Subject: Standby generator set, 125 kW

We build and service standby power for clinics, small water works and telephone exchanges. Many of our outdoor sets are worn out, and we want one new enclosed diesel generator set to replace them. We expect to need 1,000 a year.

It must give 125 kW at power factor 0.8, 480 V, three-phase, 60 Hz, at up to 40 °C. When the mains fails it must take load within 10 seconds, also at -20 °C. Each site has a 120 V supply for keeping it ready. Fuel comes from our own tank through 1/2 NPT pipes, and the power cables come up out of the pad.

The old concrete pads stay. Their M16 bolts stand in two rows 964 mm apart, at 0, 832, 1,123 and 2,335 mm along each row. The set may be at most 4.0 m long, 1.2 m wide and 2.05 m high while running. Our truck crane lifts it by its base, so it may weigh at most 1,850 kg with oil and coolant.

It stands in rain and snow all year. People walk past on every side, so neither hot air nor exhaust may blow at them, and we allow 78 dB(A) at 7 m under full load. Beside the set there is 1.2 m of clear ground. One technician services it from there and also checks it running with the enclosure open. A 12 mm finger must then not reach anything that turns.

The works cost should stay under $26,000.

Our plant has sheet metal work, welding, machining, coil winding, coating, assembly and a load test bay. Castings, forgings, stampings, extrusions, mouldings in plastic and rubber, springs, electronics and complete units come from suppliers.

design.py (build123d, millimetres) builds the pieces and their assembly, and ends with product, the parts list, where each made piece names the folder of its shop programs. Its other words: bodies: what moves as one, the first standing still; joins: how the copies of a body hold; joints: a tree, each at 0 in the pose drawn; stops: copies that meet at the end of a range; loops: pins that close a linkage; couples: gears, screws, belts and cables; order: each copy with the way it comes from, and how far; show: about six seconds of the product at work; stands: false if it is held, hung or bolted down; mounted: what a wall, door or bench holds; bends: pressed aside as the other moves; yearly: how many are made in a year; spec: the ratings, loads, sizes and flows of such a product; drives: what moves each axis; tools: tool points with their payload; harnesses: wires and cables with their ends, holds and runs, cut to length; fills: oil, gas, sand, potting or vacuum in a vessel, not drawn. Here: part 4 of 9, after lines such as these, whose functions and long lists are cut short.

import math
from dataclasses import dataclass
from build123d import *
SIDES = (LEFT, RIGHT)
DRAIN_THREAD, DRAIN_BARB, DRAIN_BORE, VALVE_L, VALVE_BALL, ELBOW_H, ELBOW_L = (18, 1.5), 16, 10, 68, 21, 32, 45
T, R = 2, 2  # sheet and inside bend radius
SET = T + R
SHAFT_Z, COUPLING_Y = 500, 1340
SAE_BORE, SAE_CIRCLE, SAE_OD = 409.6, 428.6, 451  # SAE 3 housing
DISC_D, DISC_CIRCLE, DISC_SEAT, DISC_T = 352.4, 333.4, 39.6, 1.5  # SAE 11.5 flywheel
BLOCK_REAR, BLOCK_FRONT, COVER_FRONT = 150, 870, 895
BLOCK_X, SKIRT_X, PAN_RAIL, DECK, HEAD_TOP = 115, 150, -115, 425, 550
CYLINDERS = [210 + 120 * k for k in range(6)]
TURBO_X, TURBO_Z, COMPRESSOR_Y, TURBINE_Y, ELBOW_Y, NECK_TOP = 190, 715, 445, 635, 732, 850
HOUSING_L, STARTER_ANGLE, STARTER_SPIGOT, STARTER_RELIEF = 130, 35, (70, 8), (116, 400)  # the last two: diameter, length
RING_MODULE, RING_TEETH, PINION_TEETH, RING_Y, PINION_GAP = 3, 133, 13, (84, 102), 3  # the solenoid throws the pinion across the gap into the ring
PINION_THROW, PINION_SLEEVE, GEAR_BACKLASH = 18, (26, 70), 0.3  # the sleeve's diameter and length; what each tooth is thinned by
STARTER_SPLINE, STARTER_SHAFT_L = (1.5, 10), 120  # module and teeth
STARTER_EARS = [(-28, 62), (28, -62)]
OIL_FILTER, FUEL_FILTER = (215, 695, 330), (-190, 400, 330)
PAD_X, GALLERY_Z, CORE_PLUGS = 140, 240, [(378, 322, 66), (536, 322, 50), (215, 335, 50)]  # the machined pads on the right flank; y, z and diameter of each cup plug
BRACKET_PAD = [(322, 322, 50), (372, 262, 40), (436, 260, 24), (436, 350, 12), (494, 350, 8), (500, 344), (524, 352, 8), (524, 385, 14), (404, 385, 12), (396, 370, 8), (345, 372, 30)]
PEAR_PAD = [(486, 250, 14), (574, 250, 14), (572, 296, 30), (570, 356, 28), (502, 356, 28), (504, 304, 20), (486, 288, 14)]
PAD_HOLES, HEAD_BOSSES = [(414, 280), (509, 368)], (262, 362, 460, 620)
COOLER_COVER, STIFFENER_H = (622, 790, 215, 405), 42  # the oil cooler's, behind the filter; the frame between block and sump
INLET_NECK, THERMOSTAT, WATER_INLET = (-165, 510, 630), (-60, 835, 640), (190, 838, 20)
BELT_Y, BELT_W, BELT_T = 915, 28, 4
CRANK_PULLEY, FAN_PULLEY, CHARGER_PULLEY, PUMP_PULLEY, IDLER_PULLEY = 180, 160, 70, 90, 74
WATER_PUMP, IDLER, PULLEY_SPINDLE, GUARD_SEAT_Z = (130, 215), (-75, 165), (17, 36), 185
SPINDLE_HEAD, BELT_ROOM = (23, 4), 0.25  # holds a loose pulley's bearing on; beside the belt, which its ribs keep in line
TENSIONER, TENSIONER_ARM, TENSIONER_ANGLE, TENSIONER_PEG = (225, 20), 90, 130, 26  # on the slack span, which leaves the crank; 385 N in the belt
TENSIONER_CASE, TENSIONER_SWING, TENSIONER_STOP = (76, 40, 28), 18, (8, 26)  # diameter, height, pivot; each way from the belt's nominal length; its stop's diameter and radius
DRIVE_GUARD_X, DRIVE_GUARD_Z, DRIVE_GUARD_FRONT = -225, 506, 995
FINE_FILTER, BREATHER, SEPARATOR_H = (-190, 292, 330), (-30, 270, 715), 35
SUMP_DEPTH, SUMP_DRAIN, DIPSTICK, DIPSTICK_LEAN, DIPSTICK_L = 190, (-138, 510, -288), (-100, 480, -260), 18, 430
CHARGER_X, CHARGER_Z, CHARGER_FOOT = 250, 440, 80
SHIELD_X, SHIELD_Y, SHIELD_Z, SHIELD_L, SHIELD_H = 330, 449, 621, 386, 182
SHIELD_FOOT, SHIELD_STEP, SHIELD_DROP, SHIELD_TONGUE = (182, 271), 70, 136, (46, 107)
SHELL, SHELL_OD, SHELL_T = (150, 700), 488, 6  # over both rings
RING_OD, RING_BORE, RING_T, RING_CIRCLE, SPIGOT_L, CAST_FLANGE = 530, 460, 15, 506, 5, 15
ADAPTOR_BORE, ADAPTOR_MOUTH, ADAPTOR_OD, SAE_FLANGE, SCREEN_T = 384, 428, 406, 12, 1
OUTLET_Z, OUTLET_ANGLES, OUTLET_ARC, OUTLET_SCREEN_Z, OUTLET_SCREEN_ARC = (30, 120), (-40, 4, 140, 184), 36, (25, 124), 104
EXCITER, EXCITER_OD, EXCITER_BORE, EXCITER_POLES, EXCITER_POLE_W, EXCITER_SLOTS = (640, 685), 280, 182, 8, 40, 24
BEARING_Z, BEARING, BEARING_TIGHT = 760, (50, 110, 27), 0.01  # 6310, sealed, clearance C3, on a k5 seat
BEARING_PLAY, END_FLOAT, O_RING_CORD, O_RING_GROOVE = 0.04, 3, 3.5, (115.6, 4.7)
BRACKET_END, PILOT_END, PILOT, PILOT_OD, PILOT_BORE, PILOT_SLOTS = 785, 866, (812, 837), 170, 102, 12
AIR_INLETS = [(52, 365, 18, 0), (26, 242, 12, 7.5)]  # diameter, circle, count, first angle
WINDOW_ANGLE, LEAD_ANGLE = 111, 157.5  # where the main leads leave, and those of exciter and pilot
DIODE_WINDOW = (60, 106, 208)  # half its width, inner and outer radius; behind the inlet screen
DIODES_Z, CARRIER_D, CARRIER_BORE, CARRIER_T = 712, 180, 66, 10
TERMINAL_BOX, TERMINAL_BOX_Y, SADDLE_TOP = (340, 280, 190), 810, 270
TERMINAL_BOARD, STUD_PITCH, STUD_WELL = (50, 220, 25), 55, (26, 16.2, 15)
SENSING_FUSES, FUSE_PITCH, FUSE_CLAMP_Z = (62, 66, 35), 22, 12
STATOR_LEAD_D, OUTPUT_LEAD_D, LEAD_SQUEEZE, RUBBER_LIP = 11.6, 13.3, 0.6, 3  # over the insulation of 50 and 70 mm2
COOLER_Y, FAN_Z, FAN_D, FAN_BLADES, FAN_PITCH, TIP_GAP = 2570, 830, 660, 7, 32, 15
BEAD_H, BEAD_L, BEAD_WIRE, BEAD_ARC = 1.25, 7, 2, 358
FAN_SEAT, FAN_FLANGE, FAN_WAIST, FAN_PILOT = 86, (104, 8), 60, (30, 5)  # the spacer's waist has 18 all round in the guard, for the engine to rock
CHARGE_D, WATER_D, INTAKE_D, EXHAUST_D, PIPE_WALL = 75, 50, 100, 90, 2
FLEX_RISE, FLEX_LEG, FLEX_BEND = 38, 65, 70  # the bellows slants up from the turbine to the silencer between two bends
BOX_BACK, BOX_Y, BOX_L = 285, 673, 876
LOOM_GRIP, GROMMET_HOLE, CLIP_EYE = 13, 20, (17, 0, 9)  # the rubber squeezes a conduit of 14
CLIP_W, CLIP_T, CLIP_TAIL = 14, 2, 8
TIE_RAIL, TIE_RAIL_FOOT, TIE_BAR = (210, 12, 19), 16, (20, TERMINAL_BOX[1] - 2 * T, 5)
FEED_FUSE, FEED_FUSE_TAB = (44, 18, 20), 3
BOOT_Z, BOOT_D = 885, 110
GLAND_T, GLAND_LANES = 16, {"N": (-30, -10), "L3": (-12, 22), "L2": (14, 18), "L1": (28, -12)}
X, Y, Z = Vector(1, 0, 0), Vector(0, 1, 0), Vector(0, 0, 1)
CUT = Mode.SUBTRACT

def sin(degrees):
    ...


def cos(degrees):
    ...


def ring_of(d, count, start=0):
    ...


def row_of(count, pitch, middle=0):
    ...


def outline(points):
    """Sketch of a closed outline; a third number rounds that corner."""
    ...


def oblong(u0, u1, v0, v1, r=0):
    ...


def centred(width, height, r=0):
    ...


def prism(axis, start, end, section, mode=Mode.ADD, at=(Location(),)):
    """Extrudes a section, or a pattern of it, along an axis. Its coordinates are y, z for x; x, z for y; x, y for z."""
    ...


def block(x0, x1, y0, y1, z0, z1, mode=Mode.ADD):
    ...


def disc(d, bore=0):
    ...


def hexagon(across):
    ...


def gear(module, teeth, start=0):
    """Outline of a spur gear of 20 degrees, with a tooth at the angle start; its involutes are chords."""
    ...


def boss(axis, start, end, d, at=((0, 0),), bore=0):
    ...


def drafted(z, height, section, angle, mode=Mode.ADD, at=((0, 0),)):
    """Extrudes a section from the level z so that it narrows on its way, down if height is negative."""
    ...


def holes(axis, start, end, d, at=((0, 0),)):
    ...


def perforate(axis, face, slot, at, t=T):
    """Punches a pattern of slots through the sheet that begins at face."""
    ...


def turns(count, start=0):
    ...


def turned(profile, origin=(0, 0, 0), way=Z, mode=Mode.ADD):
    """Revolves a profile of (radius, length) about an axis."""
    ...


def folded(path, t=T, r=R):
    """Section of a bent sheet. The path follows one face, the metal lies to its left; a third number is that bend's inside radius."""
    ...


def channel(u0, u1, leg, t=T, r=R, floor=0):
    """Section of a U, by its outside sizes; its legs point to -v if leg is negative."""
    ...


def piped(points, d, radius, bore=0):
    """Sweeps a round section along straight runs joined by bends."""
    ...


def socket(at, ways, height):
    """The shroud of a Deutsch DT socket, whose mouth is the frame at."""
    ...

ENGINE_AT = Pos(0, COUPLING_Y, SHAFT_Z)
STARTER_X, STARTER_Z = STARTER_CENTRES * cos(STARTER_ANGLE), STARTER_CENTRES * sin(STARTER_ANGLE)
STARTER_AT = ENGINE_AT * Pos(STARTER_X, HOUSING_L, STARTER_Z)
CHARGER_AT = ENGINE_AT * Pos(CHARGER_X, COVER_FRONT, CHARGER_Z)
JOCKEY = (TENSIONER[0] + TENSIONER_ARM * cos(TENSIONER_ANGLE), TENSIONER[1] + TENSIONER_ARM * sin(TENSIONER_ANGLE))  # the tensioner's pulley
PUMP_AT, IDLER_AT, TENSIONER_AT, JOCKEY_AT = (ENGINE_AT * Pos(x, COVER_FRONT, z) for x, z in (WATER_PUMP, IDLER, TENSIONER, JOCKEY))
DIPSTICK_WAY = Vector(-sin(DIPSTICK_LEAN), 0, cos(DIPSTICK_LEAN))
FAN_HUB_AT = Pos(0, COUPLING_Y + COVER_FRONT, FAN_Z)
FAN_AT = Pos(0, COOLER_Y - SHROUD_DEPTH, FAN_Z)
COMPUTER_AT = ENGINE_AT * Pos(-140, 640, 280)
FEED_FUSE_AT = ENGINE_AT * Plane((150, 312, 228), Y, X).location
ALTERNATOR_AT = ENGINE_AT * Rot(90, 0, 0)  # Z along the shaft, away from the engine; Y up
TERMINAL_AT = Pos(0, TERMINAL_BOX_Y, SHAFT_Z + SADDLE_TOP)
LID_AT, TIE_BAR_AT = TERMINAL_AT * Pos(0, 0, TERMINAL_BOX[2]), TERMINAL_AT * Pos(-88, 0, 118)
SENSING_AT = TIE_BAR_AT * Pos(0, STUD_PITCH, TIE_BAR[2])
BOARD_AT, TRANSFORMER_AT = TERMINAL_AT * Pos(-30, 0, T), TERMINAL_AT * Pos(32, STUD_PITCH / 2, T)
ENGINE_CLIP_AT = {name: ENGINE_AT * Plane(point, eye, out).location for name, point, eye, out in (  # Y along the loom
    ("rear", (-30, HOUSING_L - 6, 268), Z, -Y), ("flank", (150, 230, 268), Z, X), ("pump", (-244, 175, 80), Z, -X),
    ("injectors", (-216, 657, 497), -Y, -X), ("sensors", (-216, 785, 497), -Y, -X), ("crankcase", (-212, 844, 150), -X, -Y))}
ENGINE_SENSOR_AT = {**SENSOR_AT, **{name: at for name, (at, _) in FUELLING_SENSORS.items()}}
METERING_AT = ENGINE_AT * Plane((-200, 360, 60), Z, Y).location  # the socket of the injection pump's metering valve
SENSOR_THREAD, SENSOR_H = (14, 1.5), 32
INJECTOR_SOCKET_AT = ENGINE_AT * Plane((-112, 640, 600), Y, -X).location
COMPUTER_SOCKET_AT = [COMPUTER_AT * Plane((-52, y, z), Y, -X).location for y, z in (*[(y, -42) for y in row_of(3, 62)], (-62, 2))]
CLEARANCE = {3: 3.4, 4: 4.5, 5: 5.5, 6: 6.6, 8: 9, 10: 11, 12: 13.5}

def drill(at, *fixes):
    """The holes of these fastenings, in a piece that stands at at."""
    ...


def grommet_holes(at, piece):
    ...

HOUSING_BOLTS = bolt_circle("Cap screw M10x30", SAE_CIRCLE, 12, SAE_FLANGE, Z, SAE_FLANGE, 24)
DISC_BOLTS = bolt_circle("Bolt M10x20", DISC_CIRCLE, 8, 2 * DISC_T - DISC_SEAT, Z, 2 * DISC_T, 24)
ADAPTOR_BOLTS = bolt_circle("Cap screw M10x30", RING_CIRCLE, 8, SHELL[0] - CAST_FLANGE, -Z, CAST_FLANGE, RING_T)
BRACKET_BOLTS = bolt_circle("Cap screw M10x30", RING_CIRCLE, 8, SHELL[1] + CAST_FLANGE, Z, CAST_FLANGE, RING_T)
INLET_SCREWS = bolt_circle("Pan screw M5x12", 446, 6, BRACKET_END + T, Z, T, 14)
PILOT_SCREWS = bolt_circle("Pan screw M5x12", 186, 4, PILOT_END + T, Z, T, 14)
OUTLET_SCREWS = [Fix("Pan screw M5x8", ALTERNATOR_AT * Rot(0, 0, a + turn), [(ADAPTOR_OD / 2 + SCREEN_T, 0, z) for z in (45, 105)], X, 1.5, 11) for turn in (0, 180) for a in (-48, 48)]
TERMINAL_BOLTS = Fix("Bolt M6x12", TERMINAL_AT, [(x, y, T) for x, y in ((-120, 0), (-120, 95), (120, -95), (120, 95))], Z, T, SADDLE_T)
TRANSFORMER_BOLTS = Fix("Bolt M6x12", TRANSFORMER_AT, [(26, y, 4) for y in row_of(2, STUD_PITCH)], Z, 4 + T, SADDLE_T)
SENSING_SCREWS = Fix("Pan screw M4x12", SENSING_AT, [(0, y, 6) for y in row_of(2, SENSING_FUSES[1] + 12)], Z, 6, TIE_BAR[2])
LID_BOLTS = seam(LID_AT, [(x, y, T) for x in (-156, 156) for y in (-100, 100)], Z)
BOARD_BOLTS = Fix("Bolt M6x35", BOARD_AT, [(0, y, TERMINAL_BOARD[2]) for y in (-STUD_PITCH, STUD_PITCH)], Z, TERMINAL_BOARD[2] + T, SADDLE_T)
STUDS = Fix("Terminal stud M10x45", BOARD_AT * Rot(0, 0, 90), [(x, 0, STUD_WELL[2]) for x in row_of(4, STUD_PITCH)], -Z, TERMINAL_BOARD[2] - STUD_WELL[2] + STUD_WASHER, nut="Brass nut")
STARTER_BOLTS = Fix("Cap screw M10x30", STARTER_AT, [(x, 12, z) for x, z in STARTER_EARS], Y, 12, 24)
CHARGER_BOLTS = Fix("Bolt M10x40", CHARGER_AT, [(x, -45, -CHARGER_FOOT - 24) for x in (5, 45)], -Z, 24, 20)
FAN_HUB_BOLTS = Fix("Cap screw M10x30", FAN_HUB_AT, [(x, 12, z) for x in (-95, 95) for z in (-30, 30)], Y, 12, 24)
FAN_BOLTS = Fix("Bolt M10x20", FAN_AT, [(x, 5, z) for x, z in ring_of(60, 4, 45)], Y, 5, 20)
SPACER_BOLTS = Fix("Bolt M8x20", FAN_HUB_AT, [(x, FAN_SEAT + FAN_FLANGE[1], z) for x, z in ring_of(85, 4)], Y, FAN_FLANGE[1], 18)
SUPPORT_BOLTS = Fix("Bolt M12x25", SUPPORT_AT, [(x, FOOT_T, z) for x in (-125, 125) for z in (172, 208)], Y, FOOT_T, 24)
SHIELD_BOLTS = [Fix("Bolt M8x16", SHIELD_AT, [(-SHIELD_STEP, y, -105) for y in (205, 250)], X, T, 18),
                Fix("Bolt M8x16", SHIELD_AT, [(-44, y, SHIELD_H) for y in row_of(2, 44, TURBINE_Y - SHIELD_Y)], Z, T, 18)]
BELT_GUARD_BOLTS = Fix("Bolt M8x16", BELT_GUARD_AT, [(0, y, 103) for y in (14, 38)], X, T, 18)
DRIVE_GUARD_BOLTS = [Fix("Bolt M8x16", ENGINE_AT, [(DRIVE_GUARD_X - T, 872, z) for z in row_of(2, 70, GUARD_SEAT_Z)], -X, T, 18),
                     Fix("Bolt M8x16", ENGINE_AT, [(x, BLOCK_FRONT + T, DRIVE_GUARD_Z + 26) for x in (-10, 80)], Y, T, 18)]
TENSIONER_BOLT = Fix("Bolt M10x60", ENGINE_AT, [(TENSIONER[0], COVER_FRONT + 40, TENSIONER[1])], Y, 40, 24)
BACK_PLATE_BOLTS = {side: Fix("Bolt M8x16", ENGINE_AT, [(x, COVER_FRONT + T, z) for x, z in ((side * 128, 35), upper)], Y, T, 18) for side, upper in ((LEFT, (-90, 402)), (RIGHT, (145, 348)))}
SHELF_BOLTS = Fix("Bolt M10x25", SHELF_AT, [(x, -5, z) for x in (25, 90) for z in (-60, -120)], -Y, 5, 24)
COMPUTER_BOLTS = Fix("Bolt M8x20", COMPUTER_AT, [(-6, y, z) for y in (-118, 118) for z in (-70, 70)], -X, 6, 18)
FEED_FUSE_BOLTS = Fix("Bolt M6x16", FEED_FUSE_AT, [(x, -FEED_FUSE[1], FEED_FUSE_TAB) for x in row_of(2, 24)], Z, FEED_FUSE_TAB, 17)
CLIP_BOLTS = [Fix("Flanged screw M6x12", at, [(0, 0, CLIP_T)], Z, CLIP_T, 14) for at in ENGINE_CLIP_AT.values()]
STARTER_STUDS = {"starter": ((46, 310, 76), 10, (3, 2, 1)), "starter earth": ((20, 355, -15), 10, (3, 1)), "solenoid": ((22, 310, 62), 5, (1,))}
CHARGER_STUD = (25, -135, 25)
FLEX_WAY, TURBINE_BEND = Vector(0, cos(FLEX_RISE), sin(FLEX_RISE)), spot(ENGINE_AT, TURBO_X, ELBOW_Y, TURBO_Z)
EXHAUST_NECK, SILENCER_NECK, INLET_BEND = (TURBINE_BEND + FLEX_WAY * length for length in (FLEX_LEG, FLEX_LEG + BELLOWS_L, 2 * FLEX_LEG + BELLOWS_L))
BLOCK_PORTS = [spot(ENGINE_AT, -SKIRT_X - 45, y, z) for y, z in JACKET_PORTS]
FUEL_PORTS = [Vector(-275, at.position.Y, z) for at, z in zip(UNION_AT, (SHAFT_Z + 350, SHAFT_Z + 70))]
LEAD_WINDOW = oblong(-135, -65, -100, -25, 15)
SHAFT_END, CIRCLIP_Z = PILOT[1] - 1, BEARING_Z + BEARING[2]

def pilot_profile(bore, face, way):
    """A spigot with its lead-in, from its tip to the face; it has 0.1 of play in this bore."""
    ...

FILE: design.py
ADAPTOR_OUTSIDE = [*pilot_profile(SAE_BORE, 0, -1), (SAE_OD / 2, 0), (SAE_OD / 2, SAE_FLANGE), (ADAPTOR_OD / 2, SAE_FLANGE, 3), (ADAPTOR_OD / 2, SHELL[0] - CAST_FLANGE, 3),
                   (RING_OD / 2, SHELL[0] - CAST_FLANGE), (RING_OD / 2, SHELL[0]), *pilot_profile(RING_BORE, SHELL[0], 1)[::-1]]  # SAE 3 spigot


def sector(start, arc):
    """A wedge from the shaft out past the adaptor."""
    return [(0, 0), *[(ADAPTOR_OD * cos(a), ADAPTOR_OD * sin(a)) for a in (start, start + arc)]]


def adaptor_body():
    end, bore = SHELL[0], ADAPTOR_BORE / 2
    with BuildPart() as p:
        turned([(bore, -SPIGOT_L), *ADAPTOR_OUTSIDE, (ADAPTOR_MOUTH / 2, end + SPIGOT_L), (bore, end - 12, 20)])
        for turn in OUTLET_ANGLES:  # air outlets, which also let a spanner reach the disc bolts
            prism("z", *OUTLET_Z, sector(turn, OUTLET_ARC), CUT)
    return p.part


def make_adaptor():
    with BuildPart() as p:
        add(adaptor_body())
        drill(ALTERNATOR_AT, HOUSING_BOLTS, ADAPTOR_BOLTS, *OUTLET_SCREWS)
    return p.part


def make_outlet_screen():
    with BuildPart() as p:
        boss("z", *OUTLET_SCREEN_Z, ADAPTOR_OD + 2 * SCREEN_T, bore=ADAPTOR_OD)
        prism("z", *OUTLET_SCREEN_Z, sector(-OUTLET_SCREEN_ARC / 2, OUTLET_SCREEN_ARC), Mode.INTERSECT)
        for z in (33, 77):
            prism("z", z, z + 39, oblong(195, 210, -4, 4), CUT, [Rot(0, 0, a) for a in row_of(23, 3.5)])
        drill(ALTERNATOR_AT, *OUTLET_SCREWS[:2])
    return p.part


HOUSING_R, O_RING_Z = (BEARING[1] + BEARING_PLAY) / 2, BEARING_Z + BEARING[2] / 2  # the crankshaft locates the rotor, so the bearing slides in its seat
O_RING_SEAT = oblong(HOUSING_R - 1, O_RING_GROOVE[0] / 2, *row_of(2, O_RING_GROOVE[1], O_RING_Z))
BEARING_SEAT = [(49, CIRCLIP_Z + END_FLOAT), (HOUSING_R, CIRCLIP_Z + END_FLOAT), (HOUSING_R, BEARING_Z - 2), (BEARING[1] / 2 + 1, BEARING_Z - 4)]
PILOT_SEAT = [(PILOT_OD / 2 + 1, PILOT_END), (PILOT_OD / 2 + 1, PILOT[1] + 4), (PILOT_OD / 2, PILOT[1]), (PILOT_OD / 2, PILOT[0]), (80, PILOT[0]), (80, CIRCLIP_Z + 8), (49, CIRCLIP_Z + 8)]
EXCITER_SEAT = [(135, EXCITER[1]), (EXCITER_OD / 2, EXCITER[1]), (EXCITER_OD / 2, EXCITER[0] + 2), (EXCITER_OD / 2 + 1, EXCITER[0])]
BRACKET_FLANGE = [(218, SHELL[1] - SPIGOT_L), *pilot_profile(RING_BORE, SHELL[1], -1), (RING_OD / 2, SHELL[1]), (RING_OD / 2, SHELL[1] + CAST_FLANGE), (233, SHELL[1] + CAST_FLANGE, 4)]


def end_bracket_body():
    end, floor, (half, *span) = BRACKET_END, BRACKET_END - 13, DIODE_WINDOW
    with BuildPart() as p:
        turned([*BRACKET_FLANGE, (231, end), (103, end, 3), (101, PILOT_END), *PILOT_SEAT, *BEARING_SEAT, (68, BEARING_Z - 4), (69, floor, 4), (135, floor, 3),
                *EXCITER_SEAT, (148, EXCITER[0]), (151, floor, 4), (216, floor, 4)])
        prism("z", DIODES_Z, end, oblong(-half, half, *span, 15), CUT)  # a hand reaches each diode module as the rotor is barred round
        for d, *ring in AIR_INLETS:
            holes("z", floor - 4, end, d, [(x, y) for x, y in ring_of(*ring) if y < 0 or abs(x) > half + d / 2 + 4])
    return p.part


def make_end_bracket():
    with BuildPart() as p:
        add(end_bracket_body())
        turned(O_RING_SEAT, mode=CUT)
        drill(ALTERNATOR_AT, BRACKET_BOLTS, INLET_SCREWS, PILOT_SCREWS)
    return p.part


def make_inlet_screen():
    at = ALTERNATOR_AT * Pos(0, 0, BRACKET_END)
    with BuildPart() as p:
        boss("z", 0, T, 462, bore=213)
        drill(at, INLET_SCREWS)
        grommet_holes(at, "Inlet screen")
        perforate("z", 0, oblong(155, 210, -5, 5), turns(72))
        perforate("z", 0, oblong(112, 133, -5, 5), [turn for angle in (-3.5, 3.5) for turn in turns(12, LEAD_ANGLE + angle)[1:]])
    return p.part


def make_terminal_box():
    x, y, top = TERMINAL_BOX[0] / 2, TERMINAL_BOX[1] / 2, TERMINAL_BOX[2]
    with BuildPart() as p:
        prism("y", T - y, y - T, folded([(26 - x, top), (-x, top), (-x, 0), (x, 0), (x, top), (x - 26, top)]))
        prism("z", 0, T, LEAD_WINDOW, CUT)
        holes("x", x - T, x, BOOT_D, [(0, BOOT_Z - TERMINAL_AT.position.Z)])
        drill(TERMINAL_AT, TERMINAL_BOLTS, BOARD_BOLTS, TRANSFORMER_BOLTS, LID_BOLTS)
    return p.part


def terminal_box_end(way):
    x, y, top = TERMINAL_BOX[0] / 2, TERMINAL_BOX[1] / 2, TERMINAL_BOX[2]
    prism("y", way * (y - T), way * y, oblong(-x, x, 0, top, SET))


def make_terminal_box_rear_end():
    with BuildPart() as p:
        terminal_box_end(-1)
        grommet_holes(TERMINAL_AT, "Terminal box rear end")
    return p.part


def make_terminal_box_front_end():
    with BuildPart() as p:
        terminal_box_end(1)
    return p.part


WINDOW_Z, TRANSFORMER_SOCKET = 45, Plane((0, 0, 92), Y, Z).location


def make_current_transformer():
    with BuildPart() as p:
        prism("x", -14, 14, [(-82, 0), (82, 0), (82, 74, 20), (-82, 74, 20)])
        prism("z", 0, 4, oblong(0, 36, -45, 45, 6))
        holes("x", -14, 14, 28, [(y, WINDOW_Z) for y in row_of(3, STUD_PITCH)])
        socket(TRANSFORMER_SOCKET, 6, 18)
        drill(TRANSFORMER_AT, TRANSFORMER_BOLTS)
    return p.part


def make_tie_bar():  # carries the sensing fuses and the measuring looms above the studs
    with BuildPart() as p:
        Box(*TIE_BAR, align=(Align.CENTER, Align.CENTER, Align.MIN))
        drill(TIE_BAR_AT, SENSING_SCREWS)
    return p.part


def make_sensing_fuse_block():
    length, width, height = SENSING_FUSES
    poles, shoulder = row_of(3, FUSE_PITCH), 2 * FUSE_CLAMP_Z
    with BuildPart() as p:
        prism("z", 0, SENSING_SCREWS.grip, centred(TIE_BAR[0], width + 24, 4))
        prism("z", 0, shoulder, centred(length, width, 2))
        prism("z", shoulder, height, centred(length - 20, FUSE_PITCH - 4, 2), at=[(0, y) for y in poles])  # fuse carriers
        for end in (-1, 1):  # each clamp with its screw
            holes("x", end * (length / 2 - 4), end * length / 2, 5.5, [(y, FUSE_CLAMP_Z) for y in poles])
            holes("z", shoulder - 4, shoulder, 5.5, [(end * (length / 2 - 5), y) for y in poles])
        drill(SENSING_AT, SENSING_SCREWS)
    return p.part


def make_terminal_lid():
    x, y = TERMINAL_BOX[0] / 2, TERMINAL_BOX[1] / 2 + SET + 0.5
    with BuildPart() as p:
        prism("x", -x, x, channel(-y, y, -20, floor=T))
        drill(LID_AT, LID_BOLTS)
    return p.part


def make_terminal_board():  # its wells hold the studs' heads by their flats
    with BuildSketch() as well:
        SlotOverall(*STUD_WELL[:2], rotation=90)
    with BuildPart() as p:
        Box(*TERMINAL_BOARD, align=(Align.CENTER, Align.CENTER, Align.MIN))
        prism("z", 0, STUD_WELL[2], well.sketch, CUT, [(0, y) for y, _, _ in STUDS.points])
        drill(BOARD_AT, BOARD_BOLTS, STUDS)
    return p.part


def make_cable_boot():
    span, r = BOX_BACK - TERMINAL_BOX[0] / 2, BOOT_D / 2
    folds = [(r + 8 * (k % 2), 12 + (span - 24) * k / 8) for k in range(9)]
    lip = [(r + 4, -T - 3), (r + 4, -T), (r, -T), (r, 0), (r + 6, 0), (r + 6, 4), (r, 4)]
    with BuildPart() as p:
        turned([(r - 4, -T - 3), *lip, *folds, *[(a, span - z) for a, z in lip[::-1]], (r - 4, span + T + 3), *[(a - 4, z) for a, z in folds[::-1]]], way=X)
    return p.part


def make_lead_gland():  # grips the four output leads where they reach the breaker box; they flex between it and the terminal board
    with BuildPart() as p:
        boss("x", -GLAND_T, 0, BOOT_D - 8 + LEAD_SQUEEZE)
        boss("x", 0, RUBBER_LIP, BOOT_D + 4)
        holes("x", -GLAND_T, RUBBER_LIP, OUTPUT_LEAD_D - LEAD_SQUEEZE, GLAND_LANES.values())
    return p.part


# ---------------------------------------------------------------- engine and what is bolted to it
def on_engine(point):
    return point - ENGINE_AT.position


def neck_bead(end, way, d):
    """The bead that keeps a hose on a cast neck."""
    turned([(d / 2 - 1, -BEAD_L), *hose_bead(d, 0), (d / 2 - 1, 0)], end, way)


def crankcase():
    """With its ribs, gear covers and sump."""
    middle = (BLOCK_REAR + BLOCK_FRONT) / 2
    flank = [(SKIRT_X, PAN_RAIL), (SKIRT_X, 50, 60), (BLOCK_X, 170, 60), (BLOCK_X, DECK)]
    with BuildPart() as p:
        prism("y", HOUSING_L, COVER_FRONT, [*flank, *[(-x, *rest) for x, *rest in flank[::-1]]])
        for y in row_of(7, 120, middle):
            prism("y", y - 6, y + 6, [(-160, PAN_RAIL), (160, PAN_RAIL), (160, 45), (BLOCK_X, 200), (-BLOCK_X, 200), (-160, 45)])
        holes("y", HOUSING_L, HOUSING_L + STARTER_RELIEF[1], STARTER_RELIEF[0], [(STARTER_X, STARTER_Z)])
        prism("z", PAN_RAIL - 8, PAN_RAIL + 12, oblong(-168, 168, BLOCK_REAR - 10, BLOCK_FRONT + 10, 15))
        prism("z", PAN_RAIL - STIFFENER_H, PAN_RAIL - 8, oblong(-148, 148, BLOCK_REAR + 10, BLOCK_FRONT - 10, 30))
        prism("z", PAN_RAIL - STIFFENER_H, PAN_RAIL - STIFFENER_H + 8, oblong(-166, 166, BLOCK_REAR, BLOCK_FRONT - 5, 30))
        sump_bolts = [(x, y) for x in (-155, 155) for y in CYLINDERS]
        boss("z", PAN_RAIL - STIFFENER_H, PAN_RAIL - 8, 20, sump_bolts)
        prism("z", PAN_RAIL - STIFFENER_H - 6, PAN_RAIL - STIFFENER_H, hexagon(13), at=sump_bolts)
        drafted(PAN_RAIL - 8, -SUMP_DEPTH, oblong(-142, 142, BLOCK_REAR + 15, BLOCK_FRONT - 15, 45), 5)
        fillet(p.faces().sort_by(Axis.Z)[0].edges(), 20)
        drafted(PAN_RAIL - 8, 4 - SUMP_DEPTH, oblong(-132, 132, BLOCK_REAR + 25, BLOCK_FRONT - 25, 35), 5, CUT)
        boss("x", SUMP_DRAIN[0], -110, 34, [SUMP_DRAIN[1:]])
        holes("x", SUMP_DRAIN[0], -110, DRAIN_THREAD[0], [SUMP_DRAIN[1:]])
        turned([(0, 50), (6, 50), (6, DIPSTICK_L), (0, DIPSTICK_L)], DIPSTICK, DIPSTICK_WAY)  # dipstick tube
        turned([(0, 50), (4, 50), (4, DIPSTICK_L), (0, DIPSTICK_L)], DIPSTICK, DIPSTICK_WAY, CUT)
    return p.part


def cylinder_head():
    """With rocker cover, lifting eyes, intake manifold and thermostat."""
    with BuildPart() as p:
        prism("z", DECK, HEAD_TOP, oblong(-BLOCK_X - 4, BLOCK_X + 4, BLOCK_REAR, BLOCK_FRONT, 10))
        drafted(HEAD_TOP, 100, oblong(-95, 88, BLOCK_REAR + 18, 790, 30), 5)
        fillet(p.faces().sort_by(Axis.Z)[-1].edges(), 16)
        prism("z", HEAD_TOP + 100, HEAD_TOP + 107, hexagon(13), at=[(0, y) for y in CYLINDERS[:-1]])
        prism("z", HEAD_TOP, HEAD_TOP + 30, oblong(-98, 102, BLOCK_REAR + 15, 796, 30))  # rocker housing
        prism("z", HEAD_TOP + 30, HEAD_TOP + 36, hexagon(10), at=[(94, y + 60) for y in CYLINDERS[:-1]])
        boss("z", HEAD_TOP + 100, HEAD_TOP + 125, 52, [(-20, 735)])  # oil filler cap
        drafted(HEAD_TOP + 100, SEPARATOR_H, disc(76), 5, at=[BREATHER[:2]])  # oil separator, which drains back into the rocker cover
        boss("z", HEAD_TOP + 100 + SEPARATOR_H, BREATHER[2], 16, [BREATHER[:2]], 12)
        for x, y in ((-70, BLOCK_REAR + 2), (40, BLOCK_FRONT - 14)):
            prism("y", y, y + 12, [(-32, 0), (32, 0), (32, 154, 28), (-32, 154, 28)], at=[(x, HEAD_TOP)])
            holes("y", y, y + 12, 34, [(x, HEAD_TOP + 120)])
        prism("y", 200, 820, oblong(-212, -BLOCK_X + 14, 455, 540, 16))
        boss("z", 540, INLET_NECK[2], CHARGE_D, [INLET_NECK[:2]])
        turned([(0, HEAD_TOP), (34, HEAD_TOP), (34, 580), (WATER_D / 2, 595), (WATER_D / 2, THERMOSTAT[2]), (0, THERMOSTAT[2])], (*THERMOSTAT[:2], 0))
        for (x, y, z), d, depth in ((INLET_NECK, CHARGE_D, 120), (THERMOSTAT, WATER_D, 70)):
            neck_bead((x, y, z), Z, d)
            holes("z", z - depth, z, d - 8, [(x, y)])
    return p.part


def flywheel_housing():
    with BuildPart() as p:
        turned([(0, 0), (SAE_OD / 2, 0), (SAE_OD / 2, HOUSING_L, 20), (0, HOUSING_L)], way=Y)
        boss("y", 60, HOUSING_L, 170, [(STARTER_X, STARTER_Z)])
        for side in SIDES:  # mounting pads, unused on a set
            prism("x", side * 200, side * 232, oblong(24, 104, -60, 30, 12))
            holes("x", side * 216, side * 232, 12, [(y, z) for y in row_of(2, 50, 64) for z in row_of(2, 60, -15)])
        prism("z", 200, SAE_OD / 2 + 5, oblong(-45, 45, 35, 90, 12))  # barring cover
        prism("z", SAE_OD / 2 + 5, SAE_OD / 2 + 10, hexagon(13), at=[(x, 62) for x in row_of(2, 64)])
        holes("y", 0, RING_Y[1] + 2, SAE_BORE)  # SAE 3
        holes("y", 0, 112, 300)
        holes("y", 70, HOUSING_L, STARTER_SPIGOT[0] + 0.2, [(STARTER_X, STARTER_Z)])
    return p.part


def filter_head(place, d):
    x, y, z = place
    turned([(0, -18), (12, -18), (12, 0), (d / 2, 0), (d / 2, 22), (d / 2 - 16, 55, 8), (0, 55)], place)
    block(math.copysign(BLOCK_X, x), x, y - 30, y + 30, z + 3, z + 48)


def right_flank():
    """The water jacket's bulges, oil gallery, deck flange, and the pads with their cup plugs."""
    with BuildPart() as p:
        for y in CYLINDERS:
            turned([(0, GALLERY_Z), (72, GALLERY_Z), (72, DECK - 16), (0, DECK - 16)], (BLOCK_X - 60, y, 0))
        prism("y", BLOCK_REAR, BLOCK_FRONT, oblong(BLOCK_X - 10, BLOCK_X + 17, DECK - 18, DECK, 4))
        turned([(0, BLOCK_REAR), (13, BLOCK_REAR, 6), (13, COOLER_COVER[0] + 5), (0, COOLER_COVER[0] + 5)], (BLOCK_X + 4, 0, GALLERY_Z - 2), Y)
        prism("x", BLOCK_X, PAD_X, BRACKET_PAD)
        prism("x", BLOCK_X, PAD_X - 4, PEAR_PAD)
        prism("x", BLOCK_X, PAD_X - 6, [(463, 245), (477, 245), (477, 324, 4), (492, 324, 4), (492, 340, 4), (444, 340, 4), (444, 324, 4), (463, 324, 4)])
        prism("x", BLOCK_X, PAD_X - 8, oblong(-5, 5, GALLERY_Z, DECK - 10), at=[(y, 0) for y in (290, 596)])
        for y, z, d in CORE_PLUGS:
            turned([(0, 0), (d / 2 + 6, 0), (d / 2 + 4, PAD_X - BLOCK_X + 3, 2), (0, PAD_X - BLOCK_X + 3)], (BLOCK_X, y, z), X)
            turned([(0, -5), (d / 2, -9, 3), (d / 2, 3), (0, 3)], (PAD_X, y, z), X, CUT)
        holes("x", PAD_X - 18, PAD_X, 10, PAD_HOLES)
        boss("x", BLOCK_X, BLOCK_X + 14, 24, [(y, DECK + 11) for y in HEAD_BOSSES], 10)
        prism("x", BLOCK_X + 14, BLOCK_X + 20, hexagon(16), at=[(y, DECK + 11) for y in HEAD_BOSSES[2:]])
        for y in CYLINDERS[1:4:2]:  # mounting bosses on the skirt
            boss("x", SKIRT_X - 5, SKIRT_X + 12, 28, [(y + dy, 5) for dy in (-22, 22)], 12)
        prism("y", BLOCK_REAR, CYLINDERS[4] + 60, oblong(SKIRT_X - 5, SKIRT_X + 7, -36, -24, 3))
    return p.part


def oil_side():
    """Oil cooler cover, filter head, water pump with its inlet, and the brackets of charging alternator and belt tensioner."""
    with BuildPart() as p:
        rear, front, low, high = COOLER_COVER
        prism("x", BLOCK_X, 134, oblong(*COOLER_COVER, 22))
        prism("x", 134, 146, oblong(rear + 26, front - 26, low + 26, high - 26, 18))
        prism("x", 134, 140, hexagon(13), at=[(y, z) for y in (rear + 13, front - 13) for z in row_of(4, 52, (low + high) / 2)])
        prism("x", OIL_FILTER[0], OIL_FILTER[0] + 58, [(-30, 22), (30, 22), (22, 52, 5), (-22, 52, 5)], at=[OIL_FILTER[1:]])  # bypass valve
        filter_head(OIL_FILTER, 118)
        piped([(BLOCK_X - 10, WATER_INLET[1], 135), (*WATER_INLET[:2], 135), WATER_INLET], WATER_D, 40)
        block(BLOCK_X, 335, 805, COVER_FRONT, CHARGER_Z - CHARGER_FOOT - 24, CHARGER_Z - CHARGER_FOOT)
        prism("y", 880, COVER_FRONT, [(BLOCK_X, 240), (235, 340), (BLOCK_X, 340)])
        prism("y", 879, COVER_FRONT, oblong(BLOCK_X, TENSIONER[0] + 42, TENSIONER[1] - 42, TENSIONER[1] + 60, 20))
        boss("y", 865, COVER_FRONT, 22, [TENSIONER])
        turned([(0, 800), (62, 800, 18), (62, COVER_FRONT), (0, COVER_FRONT)], (WATER_PUMP[0], 0, WATER_PUMP[1]), Y)
        neck_bead(WATER_INLET, -Z, WATER_D)
        holes("z", WATER_INLET[2], WATER_INLET[2] + 70, WATER_D - 8, [WATER_INLET[:2]])
    return p.part


def fuel_side():
    """Twin filter head, injection pump with its metering valve, rail, hose barbs, and the seats of computer and drive guard."""
    with BuildPart() as p:
        for at in (FUEL_FILTER, FINE_FILTER):
            filter_head(at, 96)
        x, y, z = FINE_FILTER
        boss("y", y, FUEL_FILTER[1], 26, [(x, z + 24)])
        piped([(x - 25, y, z + 12), (x - 25, y - 70, z + 12), (x - 25, y - 70, 120)], 10, 15)  # to the pump
        prism("y", HOUSING_L, 300, oblong(-240, -130, 20, 125, 25))
        boss("z", 125, 165, 36, [(-195, 195), (-195, 250)])
        valve = ENGINE_AT.inverse() * METERING_AT
        extrude(valve * Pos(0, 0, -20) * disc(36), amount=-40)
        socket(valve, 2, 20)
        boss("y", 190, 830, 28, [(-140, 425)])
        prism("x", -140, -BLOCK_X, oblong(-12, 12, 405, 424), at=[(y, 0) for y in (270, 750)])
        piped([(-195, 195, 160), (-195, 195, 380), (-140, 200, 425)], 8, 25)
        for y in CYLINDERS:
            boss("x", -140, -BLOCK_X, 14, [(y + 12, 436)])
        for port, d, length in [(q, 16, 85) for q in BLOCK_PORTS] + [(q, 10, 45) for q in FUEL_PORTS]:  # hose barbs
            x, y, z = on_engine(port)
            boss("x", x, x + length, d, [(y, z)], d - 4)
        boss("x", COMPUTER_AT.position.X, -BLOCK_X, 24, [tuple(on_engine(place.position))[1:] for place in COMPUTER_BOLTS.places])
        prism("y", 850, COVER_FRONT, oblong(DRIVE_GUARD_X, 10 - BLOCK_X, GUARD_SEAT_Z - 55, GUARD_SEAT_Z + 55, 8))
    return p.part


BLOCK_THREADS = (HOUSING_BOLTS, STARTER_BOLTS, FAN_HUB_BOLTS, SUPPORT_BOLTS, BELT_GUARD_BOLTS, *DRIVE_GUARD_BOLTS, *BACK_PLATE_BOLTS.values(),
                 TENSIONER_BOLT, SHELF_BOLTS, COMPUTER_BOLTS, FEED_FUSE_BOLTS, *CLIP_BOLTS)


def clip_seat():  # a boss with a groove, in which the clip's tab can't turn
    with BuildPart() as p:
        prism("z", -40, CLIP_T, centred(2 * CLIP_TAIL, CLIP_W + 8, 3))
        prism("z", 0, CLIP_T, centred(2 * CLIP_TAIL, CLIP_W + 0.1), CUT)
    return p.part


def make_engine_block():
    with BuildPart() as p:
        add([crankcase(), cylinder_head(), flywheel_housing(), right_flank(), oil_side(), fuel_side()])
        holes("y", 112, COVER_FRONT, 83.1)
        holes("y", COVER_FRONT - 60, COVER_FRONT, 20.1, [WATER_PUMP])
        holes("y", COVER_FRONT - 8, COVER_FRONT, 8.1, [(TENSIONER[0], TENSIONER[1] + TENSIONER_PEG)])
        boss("y", COVER_FRONT, COVER_FRONT + PULLEY_SPINDLE[1], PULLEY_SPINDLE[0], [IDLER])
        boss("y", COVER_FRONT + PULLEY_SPINDLE[1] - SPINDLE_HEAD[1], COVER_FRONT + PULLEY_SPINDLE[1], SPINDLE_HEAD[0], [IDLER])
        add([ENGINE_AT.inverse() * at * clip_seat() for at in ENGINE_CLIP_AT.values()])
        for at in under(FEED_FUSE_BOLTS, FEED_FUSE_TAB):
            extrude(ENGINE_AT.inverse() * at * disc(16), amount=-40)
        for at in ENGINE_SENSOR_AT.values():
            extrude(ENGINE_AT.inverse() * at * disc(26), amount=-20)
            extrude(ENGINE_AT.inverse() * at * disc(SENSOR_THREAD[0]), amount=-16, mode=CUT)
        socket(ENGINE_AT.inverse() * INJECTOR_SOCKET_AT, 8, 28)
        drill(ENGINE_AT, *BLOCK_THREADS, CHARGER_BOLTS)
    return p.part


def pulley(d, start):
    """Profile of a ribbed belt's pulley between its two rims; the belt begins at start."""
    r, near, far = d / 2, start - BELT_ROOM, start + BELT_W + BELT_ROOM
    return [(r + 3, start - 4), (r + 3, near), (r, near), (r, far), (r + 3, far), (r + 3, start + BELT_W + 4)]


def make_engine_crankshaft():  # with SAE 11.5 flywheel, starter ring, pulley and damper
    rim = DISC_SEAT - 2 * DISC_T - 1
    with BuildPart() as p:
        turned([(0, 62), (100, 62), (100, DISC_SEAT), (DISC_D / 2, DISC_SEAT), (DISC_D / 2, rim), (188, rim), (188, RING_Y[1]), (60, RING_Y[1]), (60, 111.9), (41.5, 111.9),
                (41.5, COVER_FRONT + 0.1), (46, COVER_FRONT + 0.1), (46, BELT_Y - 4), *pulley(CRANK_PULLEY, BELT_Y), (108, BELT_Y + BELT_W + 4), (108, 978, 4), (0, 978)], way=Y)
        prism("y", *RING_Y, gear(RING_MODULE, RING_TEETH, STARTER_ANGLE))
        drill(ENGINE_AT, DISC_BOLTS)
    return p.part

def make_engine_turbocharger():  # with the exhaust manifold, the wastegate and the outlet elbow
    axis, log, gate = (TURBO_X, 0, TURBO_Z), (163, 500), (TURBO_X - 116, 0, TURBO_Z + 20)
    with BuildPart() as p:
        prism("y", 180, 840, centred(56, 62, 16), at=[log])
        fillet(p.edges().group_by(Axis.Y)[0] + p.edges().group_by(Axis.Y)[-1], 12)
        for y in (CYLINDERS[1] + 32, CYLINDERS[4] + 42):  # slip joints
            prism("y", y, y + 22, centred(64, 72, 20), at=[log])
        prism("x", BLOCK_X + 4, log[0], oblong(-22, 22, -20, 20, 8), at=[(y, log[1]) for y in CYLINDERS])
        prism("x", BLOCK_X + 4, BLOCK_X + 16, oblong(-26, 26, -46, 46, 12), at=[(y, log[1]) for y in CYLINDERS])
        prism("x", BLOCK_X + 16, BLOCK_X + 26, hexagon(13), at=[(y, log[1] + z) for y in CYLINDERS for z in (-37, 37)])
        prism("z", log[1], 650, oblong(145, 215, TURBINE_Y - 35, TURBINE_Y + 35, 14))
        prism("z", 575, 599, oblong(132, 228, TURBINE_Y - 52, TURBINE_Y + 52, 10))
        prism("x", log[0], SHIELD_X - SHIELD_STEP - T, oblong(640, 713, 503, 529, 6))  # seats of the heat shield
        prism("x", TURBO_X, SHIELD_X - 30, oblong(-34, 34, -22, 0, 3), at=[(TURBINE_Y, SHIELD_Z + SHIELD_H - T)])
        turned([(0, 360), (INTAKE_D / 2, 360), (INTAKE_D / 2, 402), (92, 402, 34), (92, 488, 34), (42, 488), (42, 590), (88, 590, 34), (88, 680, 34), (54, 680), (54, 700), (0, 700)], axis, Y)
        boss("z", TURBO_Z, NECK_TOP, CHARGE_D, [(TURBO_X, COMPRESSOR_Y)])
        neck_bead((TURBO_X, COMPRESSOR_Y, NECK_TOP), Z, CHARGE_D)
        for y, d in ((488, 128), (576, 118), (684, 124)):  # V-bands
            turned([(40, y), (d / 2 - 5, y), (d / 2, y + 4), (d / 2, y + 10), (d / 2 - 5, y + 14), (40, y + 14)], axis, Y)
        turned([(0, 420), (28, 420, 9), (28, 444), (33, 444), (33, 450), (28, 450), (28, 472, 9), (4, 472), (4, 660), (0, 660)], gate, Y)  # capsule and rod
        prism("x", gate[0] - 8, TURBO_X - 60, oblong(642, 656, gate[2] - 7, gate[2] + 7, 3))
        piped([(TURBO_X, 695, TURBO_Z), on_engine(TURBINE_BEND), on_engine(EXHAUST_NECK)], EXHAUST_D, FLEX_BEND, EXHAUST_D - 10)
        holes("y", 360, 440, INTAKE_D - 10, [(TURBO_X, TURBO_Z)])
        holes("z", TURBO_Z + 55, NECK_TOP, CHARGE_D - 8, [(TURBO_X, COMPRESSOR_Y)])
        drill(ENGINE_AT, *SHIELD_BOLTS)
    return p.part


def make_engine_oil_drain():  # from the turbocharger's bearings to the crankcase
    with BuildPart() as p:
        piped([(TURBO_X, 540, TURBO_Z - 42), (TURBO_X, 540, 620), (235, 560, 520), (185, 600, 390), (185, 600, -60), (SKIRT_X, 600, -60)], 22, 25)
    return p.part


def make_engine_oil_feed():  # from the filter head to the turbocharger's bearings
    (x, y, z), inlet = OIL_FILTER, Vector(TURBO_X + 42, 560, TURBO_Z)
    with BuildPart() as p:
        piped([(x, y, z + 55), (x, y, z + 85), (280, 490, 470), (275, inlet.Y, 600), (275, inlet.Y, inlet.Z), inlet], 10, 22)
    return p.part


def make_engine_dipstick():
    with BuildPart() as p:
        turned([(0, 0), (2, 0), (2, DIPSTICK_L - 15), (4, DIPSTICK_L - 15), (4, DIPSTICK_L), (8, DIPSTICK_L), (3, DIPSTICK_L + 18), (0, DIPSTICK_L + 18)])
        boss("x", -4, 4, 40, [(0, DIPSTICK_L + 34)], 26)
    return p.part


def flat_pulley(d):
    """Profile of a plain pulley that runs on the belt's back."""
    start = BELT_Y - COVER_FRONT
    return [(d / 2, start - 2), (d / 2, start + BELT_W + 2), (d / 2 - 4, start + BELT_W + 2), (d / 2 - 4, start + 20), (14, start + 20), (14, start + BELT_W), (0, start + BELT_W)]


def make_engine_pump_pulley():  # on the water pump's shaft
    rim = flat_pulley(PUMP_PULLEY)
    with BuildPart() as p:
        turned([(0, -59.9), (10, -59.9), (10, 0.1), (22, 0.1), (22, rim[0][1]), *rim], way=Y)
    return p.part


def make_belt_tensioner():  # base, pivot and cap, with the peg that locates it and the arm's stop
    (d, height, pivot), (stop, radius) = TENSIONER_CASE, TENSIONER_STOP
    with BuildPart() as p:
        turned([(0, 0), (d / 2, 0), (d / 2, 4), (pivot / 2, 4), (pivot / 2, height - 4), (d / 2 - 8, height - 4), (d / 2 - 8, height, 2), (0, height)], way=Y)
        boss("y", 4, 10, stop, ring_of(2 * radius, 1, TENSIONER_ANGLE + 180))
        boss("y", -6, 0, 8, [(0, TENSIONER_PEG)])
        drill(TENSIONER_AT, TENSIONER_BOLT)
    return p.part


def make_tensioner_arm():  # as the belt holds it; its hub encloses the spring and the damper
    (d, height, pivot), (stop, radius), tip = TENSIONER_CASE, TENSIONER_STOP, Vector(JOCKEY) - Vector(TENSIONER)
    with BuildSketch() as arm:
        SlotCenterPoint(tip / 2, tip, 36)
    with BuildSketch() as slot:
        with BuildLine(mode=Mode.PRIVATE):
            arc = CenterArc((0, 0), radius, TENSIONER_ANGLE + 180 - TENSIONER_SWING, 2 * TENSIONER_SWING)
        SlotArc(arc, stop)
    with BuildPart() as p:
        turned([(0, 4.1), (d / 2, 4.1), (d / 2, height - 4.1, 6), (0, height - 4.1)], way=Y)
        prism("y", 4.1, 15, arm.sketch)
        boss("y", 15, PULLEY_SPINDLE[1], PULLEY_SPINDLE[0], [(tip.X, tip.Y)])
        boss("y", PULLEY_SPINDLE[1] - SPINDLE_HEAD[1], PULLEY_SPINDLE[1], SPINDLE_HEAD[0], [(tip.X, tip.Y)])
        holes("y", 0, height, pivot + 0.1)
        prism("y", 0, 11, slot.sketch, CUT)
    return p.part


def loose_pulley(rim):
    r, end = PULLEY_SPINDLE[0] / 2 + 0.05, PULLEY_SPINDLE[1] + 0.1
    with BuildPart() as p:
        turned([(0, end), (r, end), (r, rim[0][1]), *rim], way=Y)
        holes("y", end - SPINDLE_HEAD[1] - 0.2, end, SPINDLE_HEAD[0] + 0.4)
    return p.part


def make_tensioner_pulley():  # runs on the belt's ribs
    rim = pulley(IDLER_PULLEY, BELT_Y - COVER_FRONT)
    return loose_pulley([*rim, (0, rim[-1][1])])


def make_engine_idler_pulley():
    return loose_pulley(flat_pulley(IDLER_PULLEY))


def make_oil_filter():
    with BuildPart() as p:
        turned([(12, 0), (57, 0), (59, -4), (59, -12), (57, -14), (57, -220, 16), (0, -220), (0, -22), (12, -22)])
    return p.part


def make_fine_fuel_filter():
    with BuildPart() as p:
        turned([(12, 0), (47, 0), (47, -140, 14), (0, -140), (0, -22), (12, -22)])
    return p.part


def make_fuel_filter():
    with BuildPart() as p:
        turned([(12, 0), (47, 0), (47, -165, 14), (12, -165), (12, -185), (0, -185), (0, -22), (12, -22)])
    return p.part


def make_starter():
    solenoid, (spigot_d, spigot_l) = (38, 66), STARTER_SPIGOT
    with BuildSketch() as flange:
        SlotCenterPoint((0, 0), STARTER_EARS[0], 28)
    with BuildPart() as p:
        turned([(0, -spigot_l), (spigot_d / 2, -spigot_l), (spigot_d / 2, 0), (50, 0), (50, 130), (53, 130), (53, 330), (46, 355, 6), (0, 355)], way=Y)
        prism("y", 0, 12, flange.sketch)
        holes("y", -spigot_l, PINION_SLEEVE[1] - spigot_l, PINION_SLEEVE[0] + 0.1)
        holes("y", PINION_SLEEVE[1] - spigot_l - PINION_THROW - 6, PINION_SLEEVE[1] - spigot_l, PINION_SLEEVE[0] + 10.2)
        holes("y", 0, STARTER_SHAFT_L, 20.1)
        turned([(0, 60), (22, 60), (30, 150), (30, 310, 5), (0, 310)], (solenoid[0], 0, solenoid[1]), Y)
        for (x, y, z), d, _ in STARTER_STUDS.values():
            boss("y", y, y + 2 * d, d, [(x, z)])
        drill(STARTER_AT, STARTER_BOLTS)
    return p.part


def make_starter_shaft():  # the motor's output, splined for the pinion
    shoulder = PINION_SLEEVE[1] - STARTER_SPIGOT[1]
    with BuildPart() as p:
        prism("y", 0, shoulder, gear(*STARTER_SPLINE))
        boss("y", shoulder, STARTER_SHAFT_L - 0.1, 20)
    return p.part


def make_starter_pinion():  # drawn back, as it is once the engine runs; the solenoid throws it by its collar
    (d, length), nose = PINION_SLEEVE, -STARTER_SPIGOT[1]
    with BuildPart() as p:
        prism("y", RING_Y[1] + PINION_GAP - HOUSING_L, nose - 0.5, gear(RING_MODULE, PINION_TEETH, STARTER_ANGLE))
        boss("y", nose - 0.5, nose + length, d)
        boss("y", nose + length - 6, nose + length, d + 10)
        prism("y", nose, nose + length, [(1.01 * x, 1.01 * z) for x, z in gear(*STARTER_SPLINE)], CUT)
    return p.part


def make_charging_alternator():
    with BuildPart() as p:
        turned([(0, -135), (56, -135, 8), (60, -100), (68, -96), (68, -10, 12), (25, 0), (25, 8), (0, 8)], way=Y)
        prism("y", -88, -66, oblong(64, 70, -4, 4), CUT, turns(18))  # air slots
        block(-15, 62, -62, -28, -CHARGER_FOOT, -25)
        boss("y", CHARGER_STUD[1] - 16, CHARGER_STUD[1], 8, [CHARGER_STUD[::2]])
        holes("y", -100, 8, 17.1)
        drill(CHARGER_AT, CHARGER_BOLTS)
    return p.part


def make_charging_alternator_pulley():
    start = BELT_Y - COVER_FRONT
    with BuildPart() as p:
        turned([(0, -99.9), (8.5, -99.9), (8.5, 8.1), (16, 8.1), (16, start - 4), *pulley(CHARGER_PULLEY, start), (0, start + BELT_W + 4)], way=Y)
        prism("y", start + BELT_W + 4, start + BELT_W + 12, hexagon(24))
    return p.part


def make_fan_hub_support():
    with BuildPart() as p:
        prism("y", 0, 12, oblong(-110, 110, -48, 48, 14))
        boss("y", 12, 70, 40)
        drill(FAN_HUB_AT, FAN_HUB_BOLTS)
    return p.part


def make_fan_hub_pulley():
    rim, r, (pilot_d, pilot_l) = pulley(FAN_PULLEY, BELT_Y - COVER_FRONT), FAN_FLANGE[0] / 2, FAN_PILOT
    with BuildPart() as p:
        turned([(0, 70.1), (20.05, 70.1), (20.05, rim[0][1]), *rim, (r, 65), (r, FAN_SEAT), (0, FAN_SEAT)], way=Y)
        boss("y", FAN_SEAT, FAN_SEAT + pilot_l, pilot_d)
        drill(FAN_HUB_AT, SPACER_BOLTS)
    return p.part


def make_fan_spacer():  # unbolted from behind, it goes forward with the fan and lets a new belt through
    nose, (flange_d, flange_t), (pilot_d, pilot_l) = FAN_AT.position.Y - FAN_HUB_AT.position.Y, FAN_FLANGE, FAN_PILOT
    back, waist = FAN_SEAT + flange_t, FAN_WAIST / 2
    with BuildPart() as p:
        turned([(0, FAN_SEAT), (flange_d / 2, FAN_SEAT), (flange_d / 2, back), (waist, back, 2), (waist, nose - 40), (42, nose - 26), (42, nose), (0, nose)], way=Y)
        boss("y", nose, nose + pilot_l, pilot_d)
        holes("y", FAN_SEAT, FAN_SEAT + pilot_l + 1, pilot_d + 0.1)
        drill(FAN_HUB_AT, SPACER_BOLTS, FAN_BOLTS)
    return p.part


def make_fan():  # turns with the engine, and blows toward the coolers
    with BuildPart() as p:
        blade = Rot(FAN_PITCH - 90, 0, 0) * Pos(0, 0, -2.5) * outline([(88, -42), (FAN_D / 2 - 5, -68, 22), (FAN_D / 2 - 5, 68, 22), (88, 42)])
        for k in range(FAN_BLADES):
            extrude(Rot(0, 360 * k / FAN_BLADES, 0) * blade, amount=5)
        boss("y", -28, 28, 220)
        holes("y", -28, 0, 170)
        holes("y", 5, 28, 170)
        holes("y", 0, 5, 30.2)
        drill(FAN_AT, FAN_BOLTS)
    return p.part


def belt_loop(extra):
    """What the belt encloses, extra outside its ribbed face. Water pump and idler lie outside the loop: their radii count negative."""
    pulleys = [((0, 0), CRANK_PULLEY / 2), (JOCKEY, IDLER_PULLEY / 2), (WATER_PUMP, -PUMP_PULLEY / 2 - BELT_T), ((CHARGER_X, CHARGER_Z), CHARGER_PULLEY / 2),
               ((0, FAN_Z - SHAFT_Z), FAN_PULLEY / 2), (IDLER, -IDLER_PULLEY / 2 - BELT_T)]
    wheels = [(Vector(centre), r + extra) for centre, r in pulleys]
    spans = list(zip(wheels, wheels[1:] + wheels[:1]))
    normals = [(b - a).normalized().rotate(Axis.Z, -math.degrees(math.acos((ra - rb) / (b - a).length))) for (a, ra), (b, rb) in spans]
    with BuildSketch() as sketch:
        with BuildLine():
            for ((a, ra), (b, rb)), out, onward in zip(spans, normals, normals[1:] + normals[:1]):
                span = Line(a + out * ra, b + out * rb)
                TangentArc(span @ 1, b + onward * rb, tangent=span % 1)
        make_face()
    return sketch.sketch


def make_fan_belt():
    with BuildPart() as p:
        prism("y", 0, BELT_W, belt_loop(BELT_T))
        prism("y", 0, BELT_W, belt_loop(0), CUT)
    return p.part


def make_engine_computer():
    with BuildPart() as p:
        prism("x", -6, 0, oblong(-132, 132, -88, 88, 12))
        prism("x", -36, -6, oblong(-102, 102, -85, 85, 10))
        prism("x", -44, -36, oblong(-90, 90, -1.5, 1.5), at=[(0, z) for z in row_of(5, 12, 48)])
        for at, ways in zip(COMPUTER_SOCKET_AT, (4, 8, 8, 12)):
            socket(COMPUTER_AT.inverse() * at, ways, 16)
        drill(COMPUTER_AT, COMPUTER_BOLTS)
    return p.part


def sensor_head(flats, ways=2):
    prism("z", 0, 10, hexagon(flats))
    socket(Pos(0, 0, SENSOR_H), ways, SENSOR_H - 10)


def make_sensor(ways=2):
    with BuildPart() as p:
        shank(SENSOR_THREAD[0], 12)
        sensor_head(27, ways)
    return p.part


def make_loom_clip():
    eye, y = [CLIP_EYE[::2]], CLIP_W / 2
    with BuildPart() as p:
        prism("z", 0, CLIP_T, [(CLIP_EYE[0], -y), (CLIP_EYE[0], y), (-CLIP_TAIL, y, 2), (-CLIP_TAIL, -y, 2)])
        boss("y", -y, y, LOOM_GRIP + 2 * CLIP_T, eye)
        holes("y", -y, y, LOOM_GRIP, eye)
        holes("z", 0, CLIP_T, CLEARANCE[6])
    return p.part


def make_feed_fuse_holder():
    length, width, height = FEED_FUSE
    with BuildPart() as p:
        prism("z", 0, FEED_FUSE_TAB, oblong(-length / 2, length / 2, -1.5 * width, width / 2, 4))
        prism("z", 0, height, centred(length, width, 4))
        prism("z", height, height + 10, centred(length - 12, width - 2, 3))  # cap
        chamfer(p.faces().sort_by(Axis.Z)[-1].edges(), 2)
        drill(FEED_FUSE_AT, FEED_FUSE_BOLTS)
    return p.part
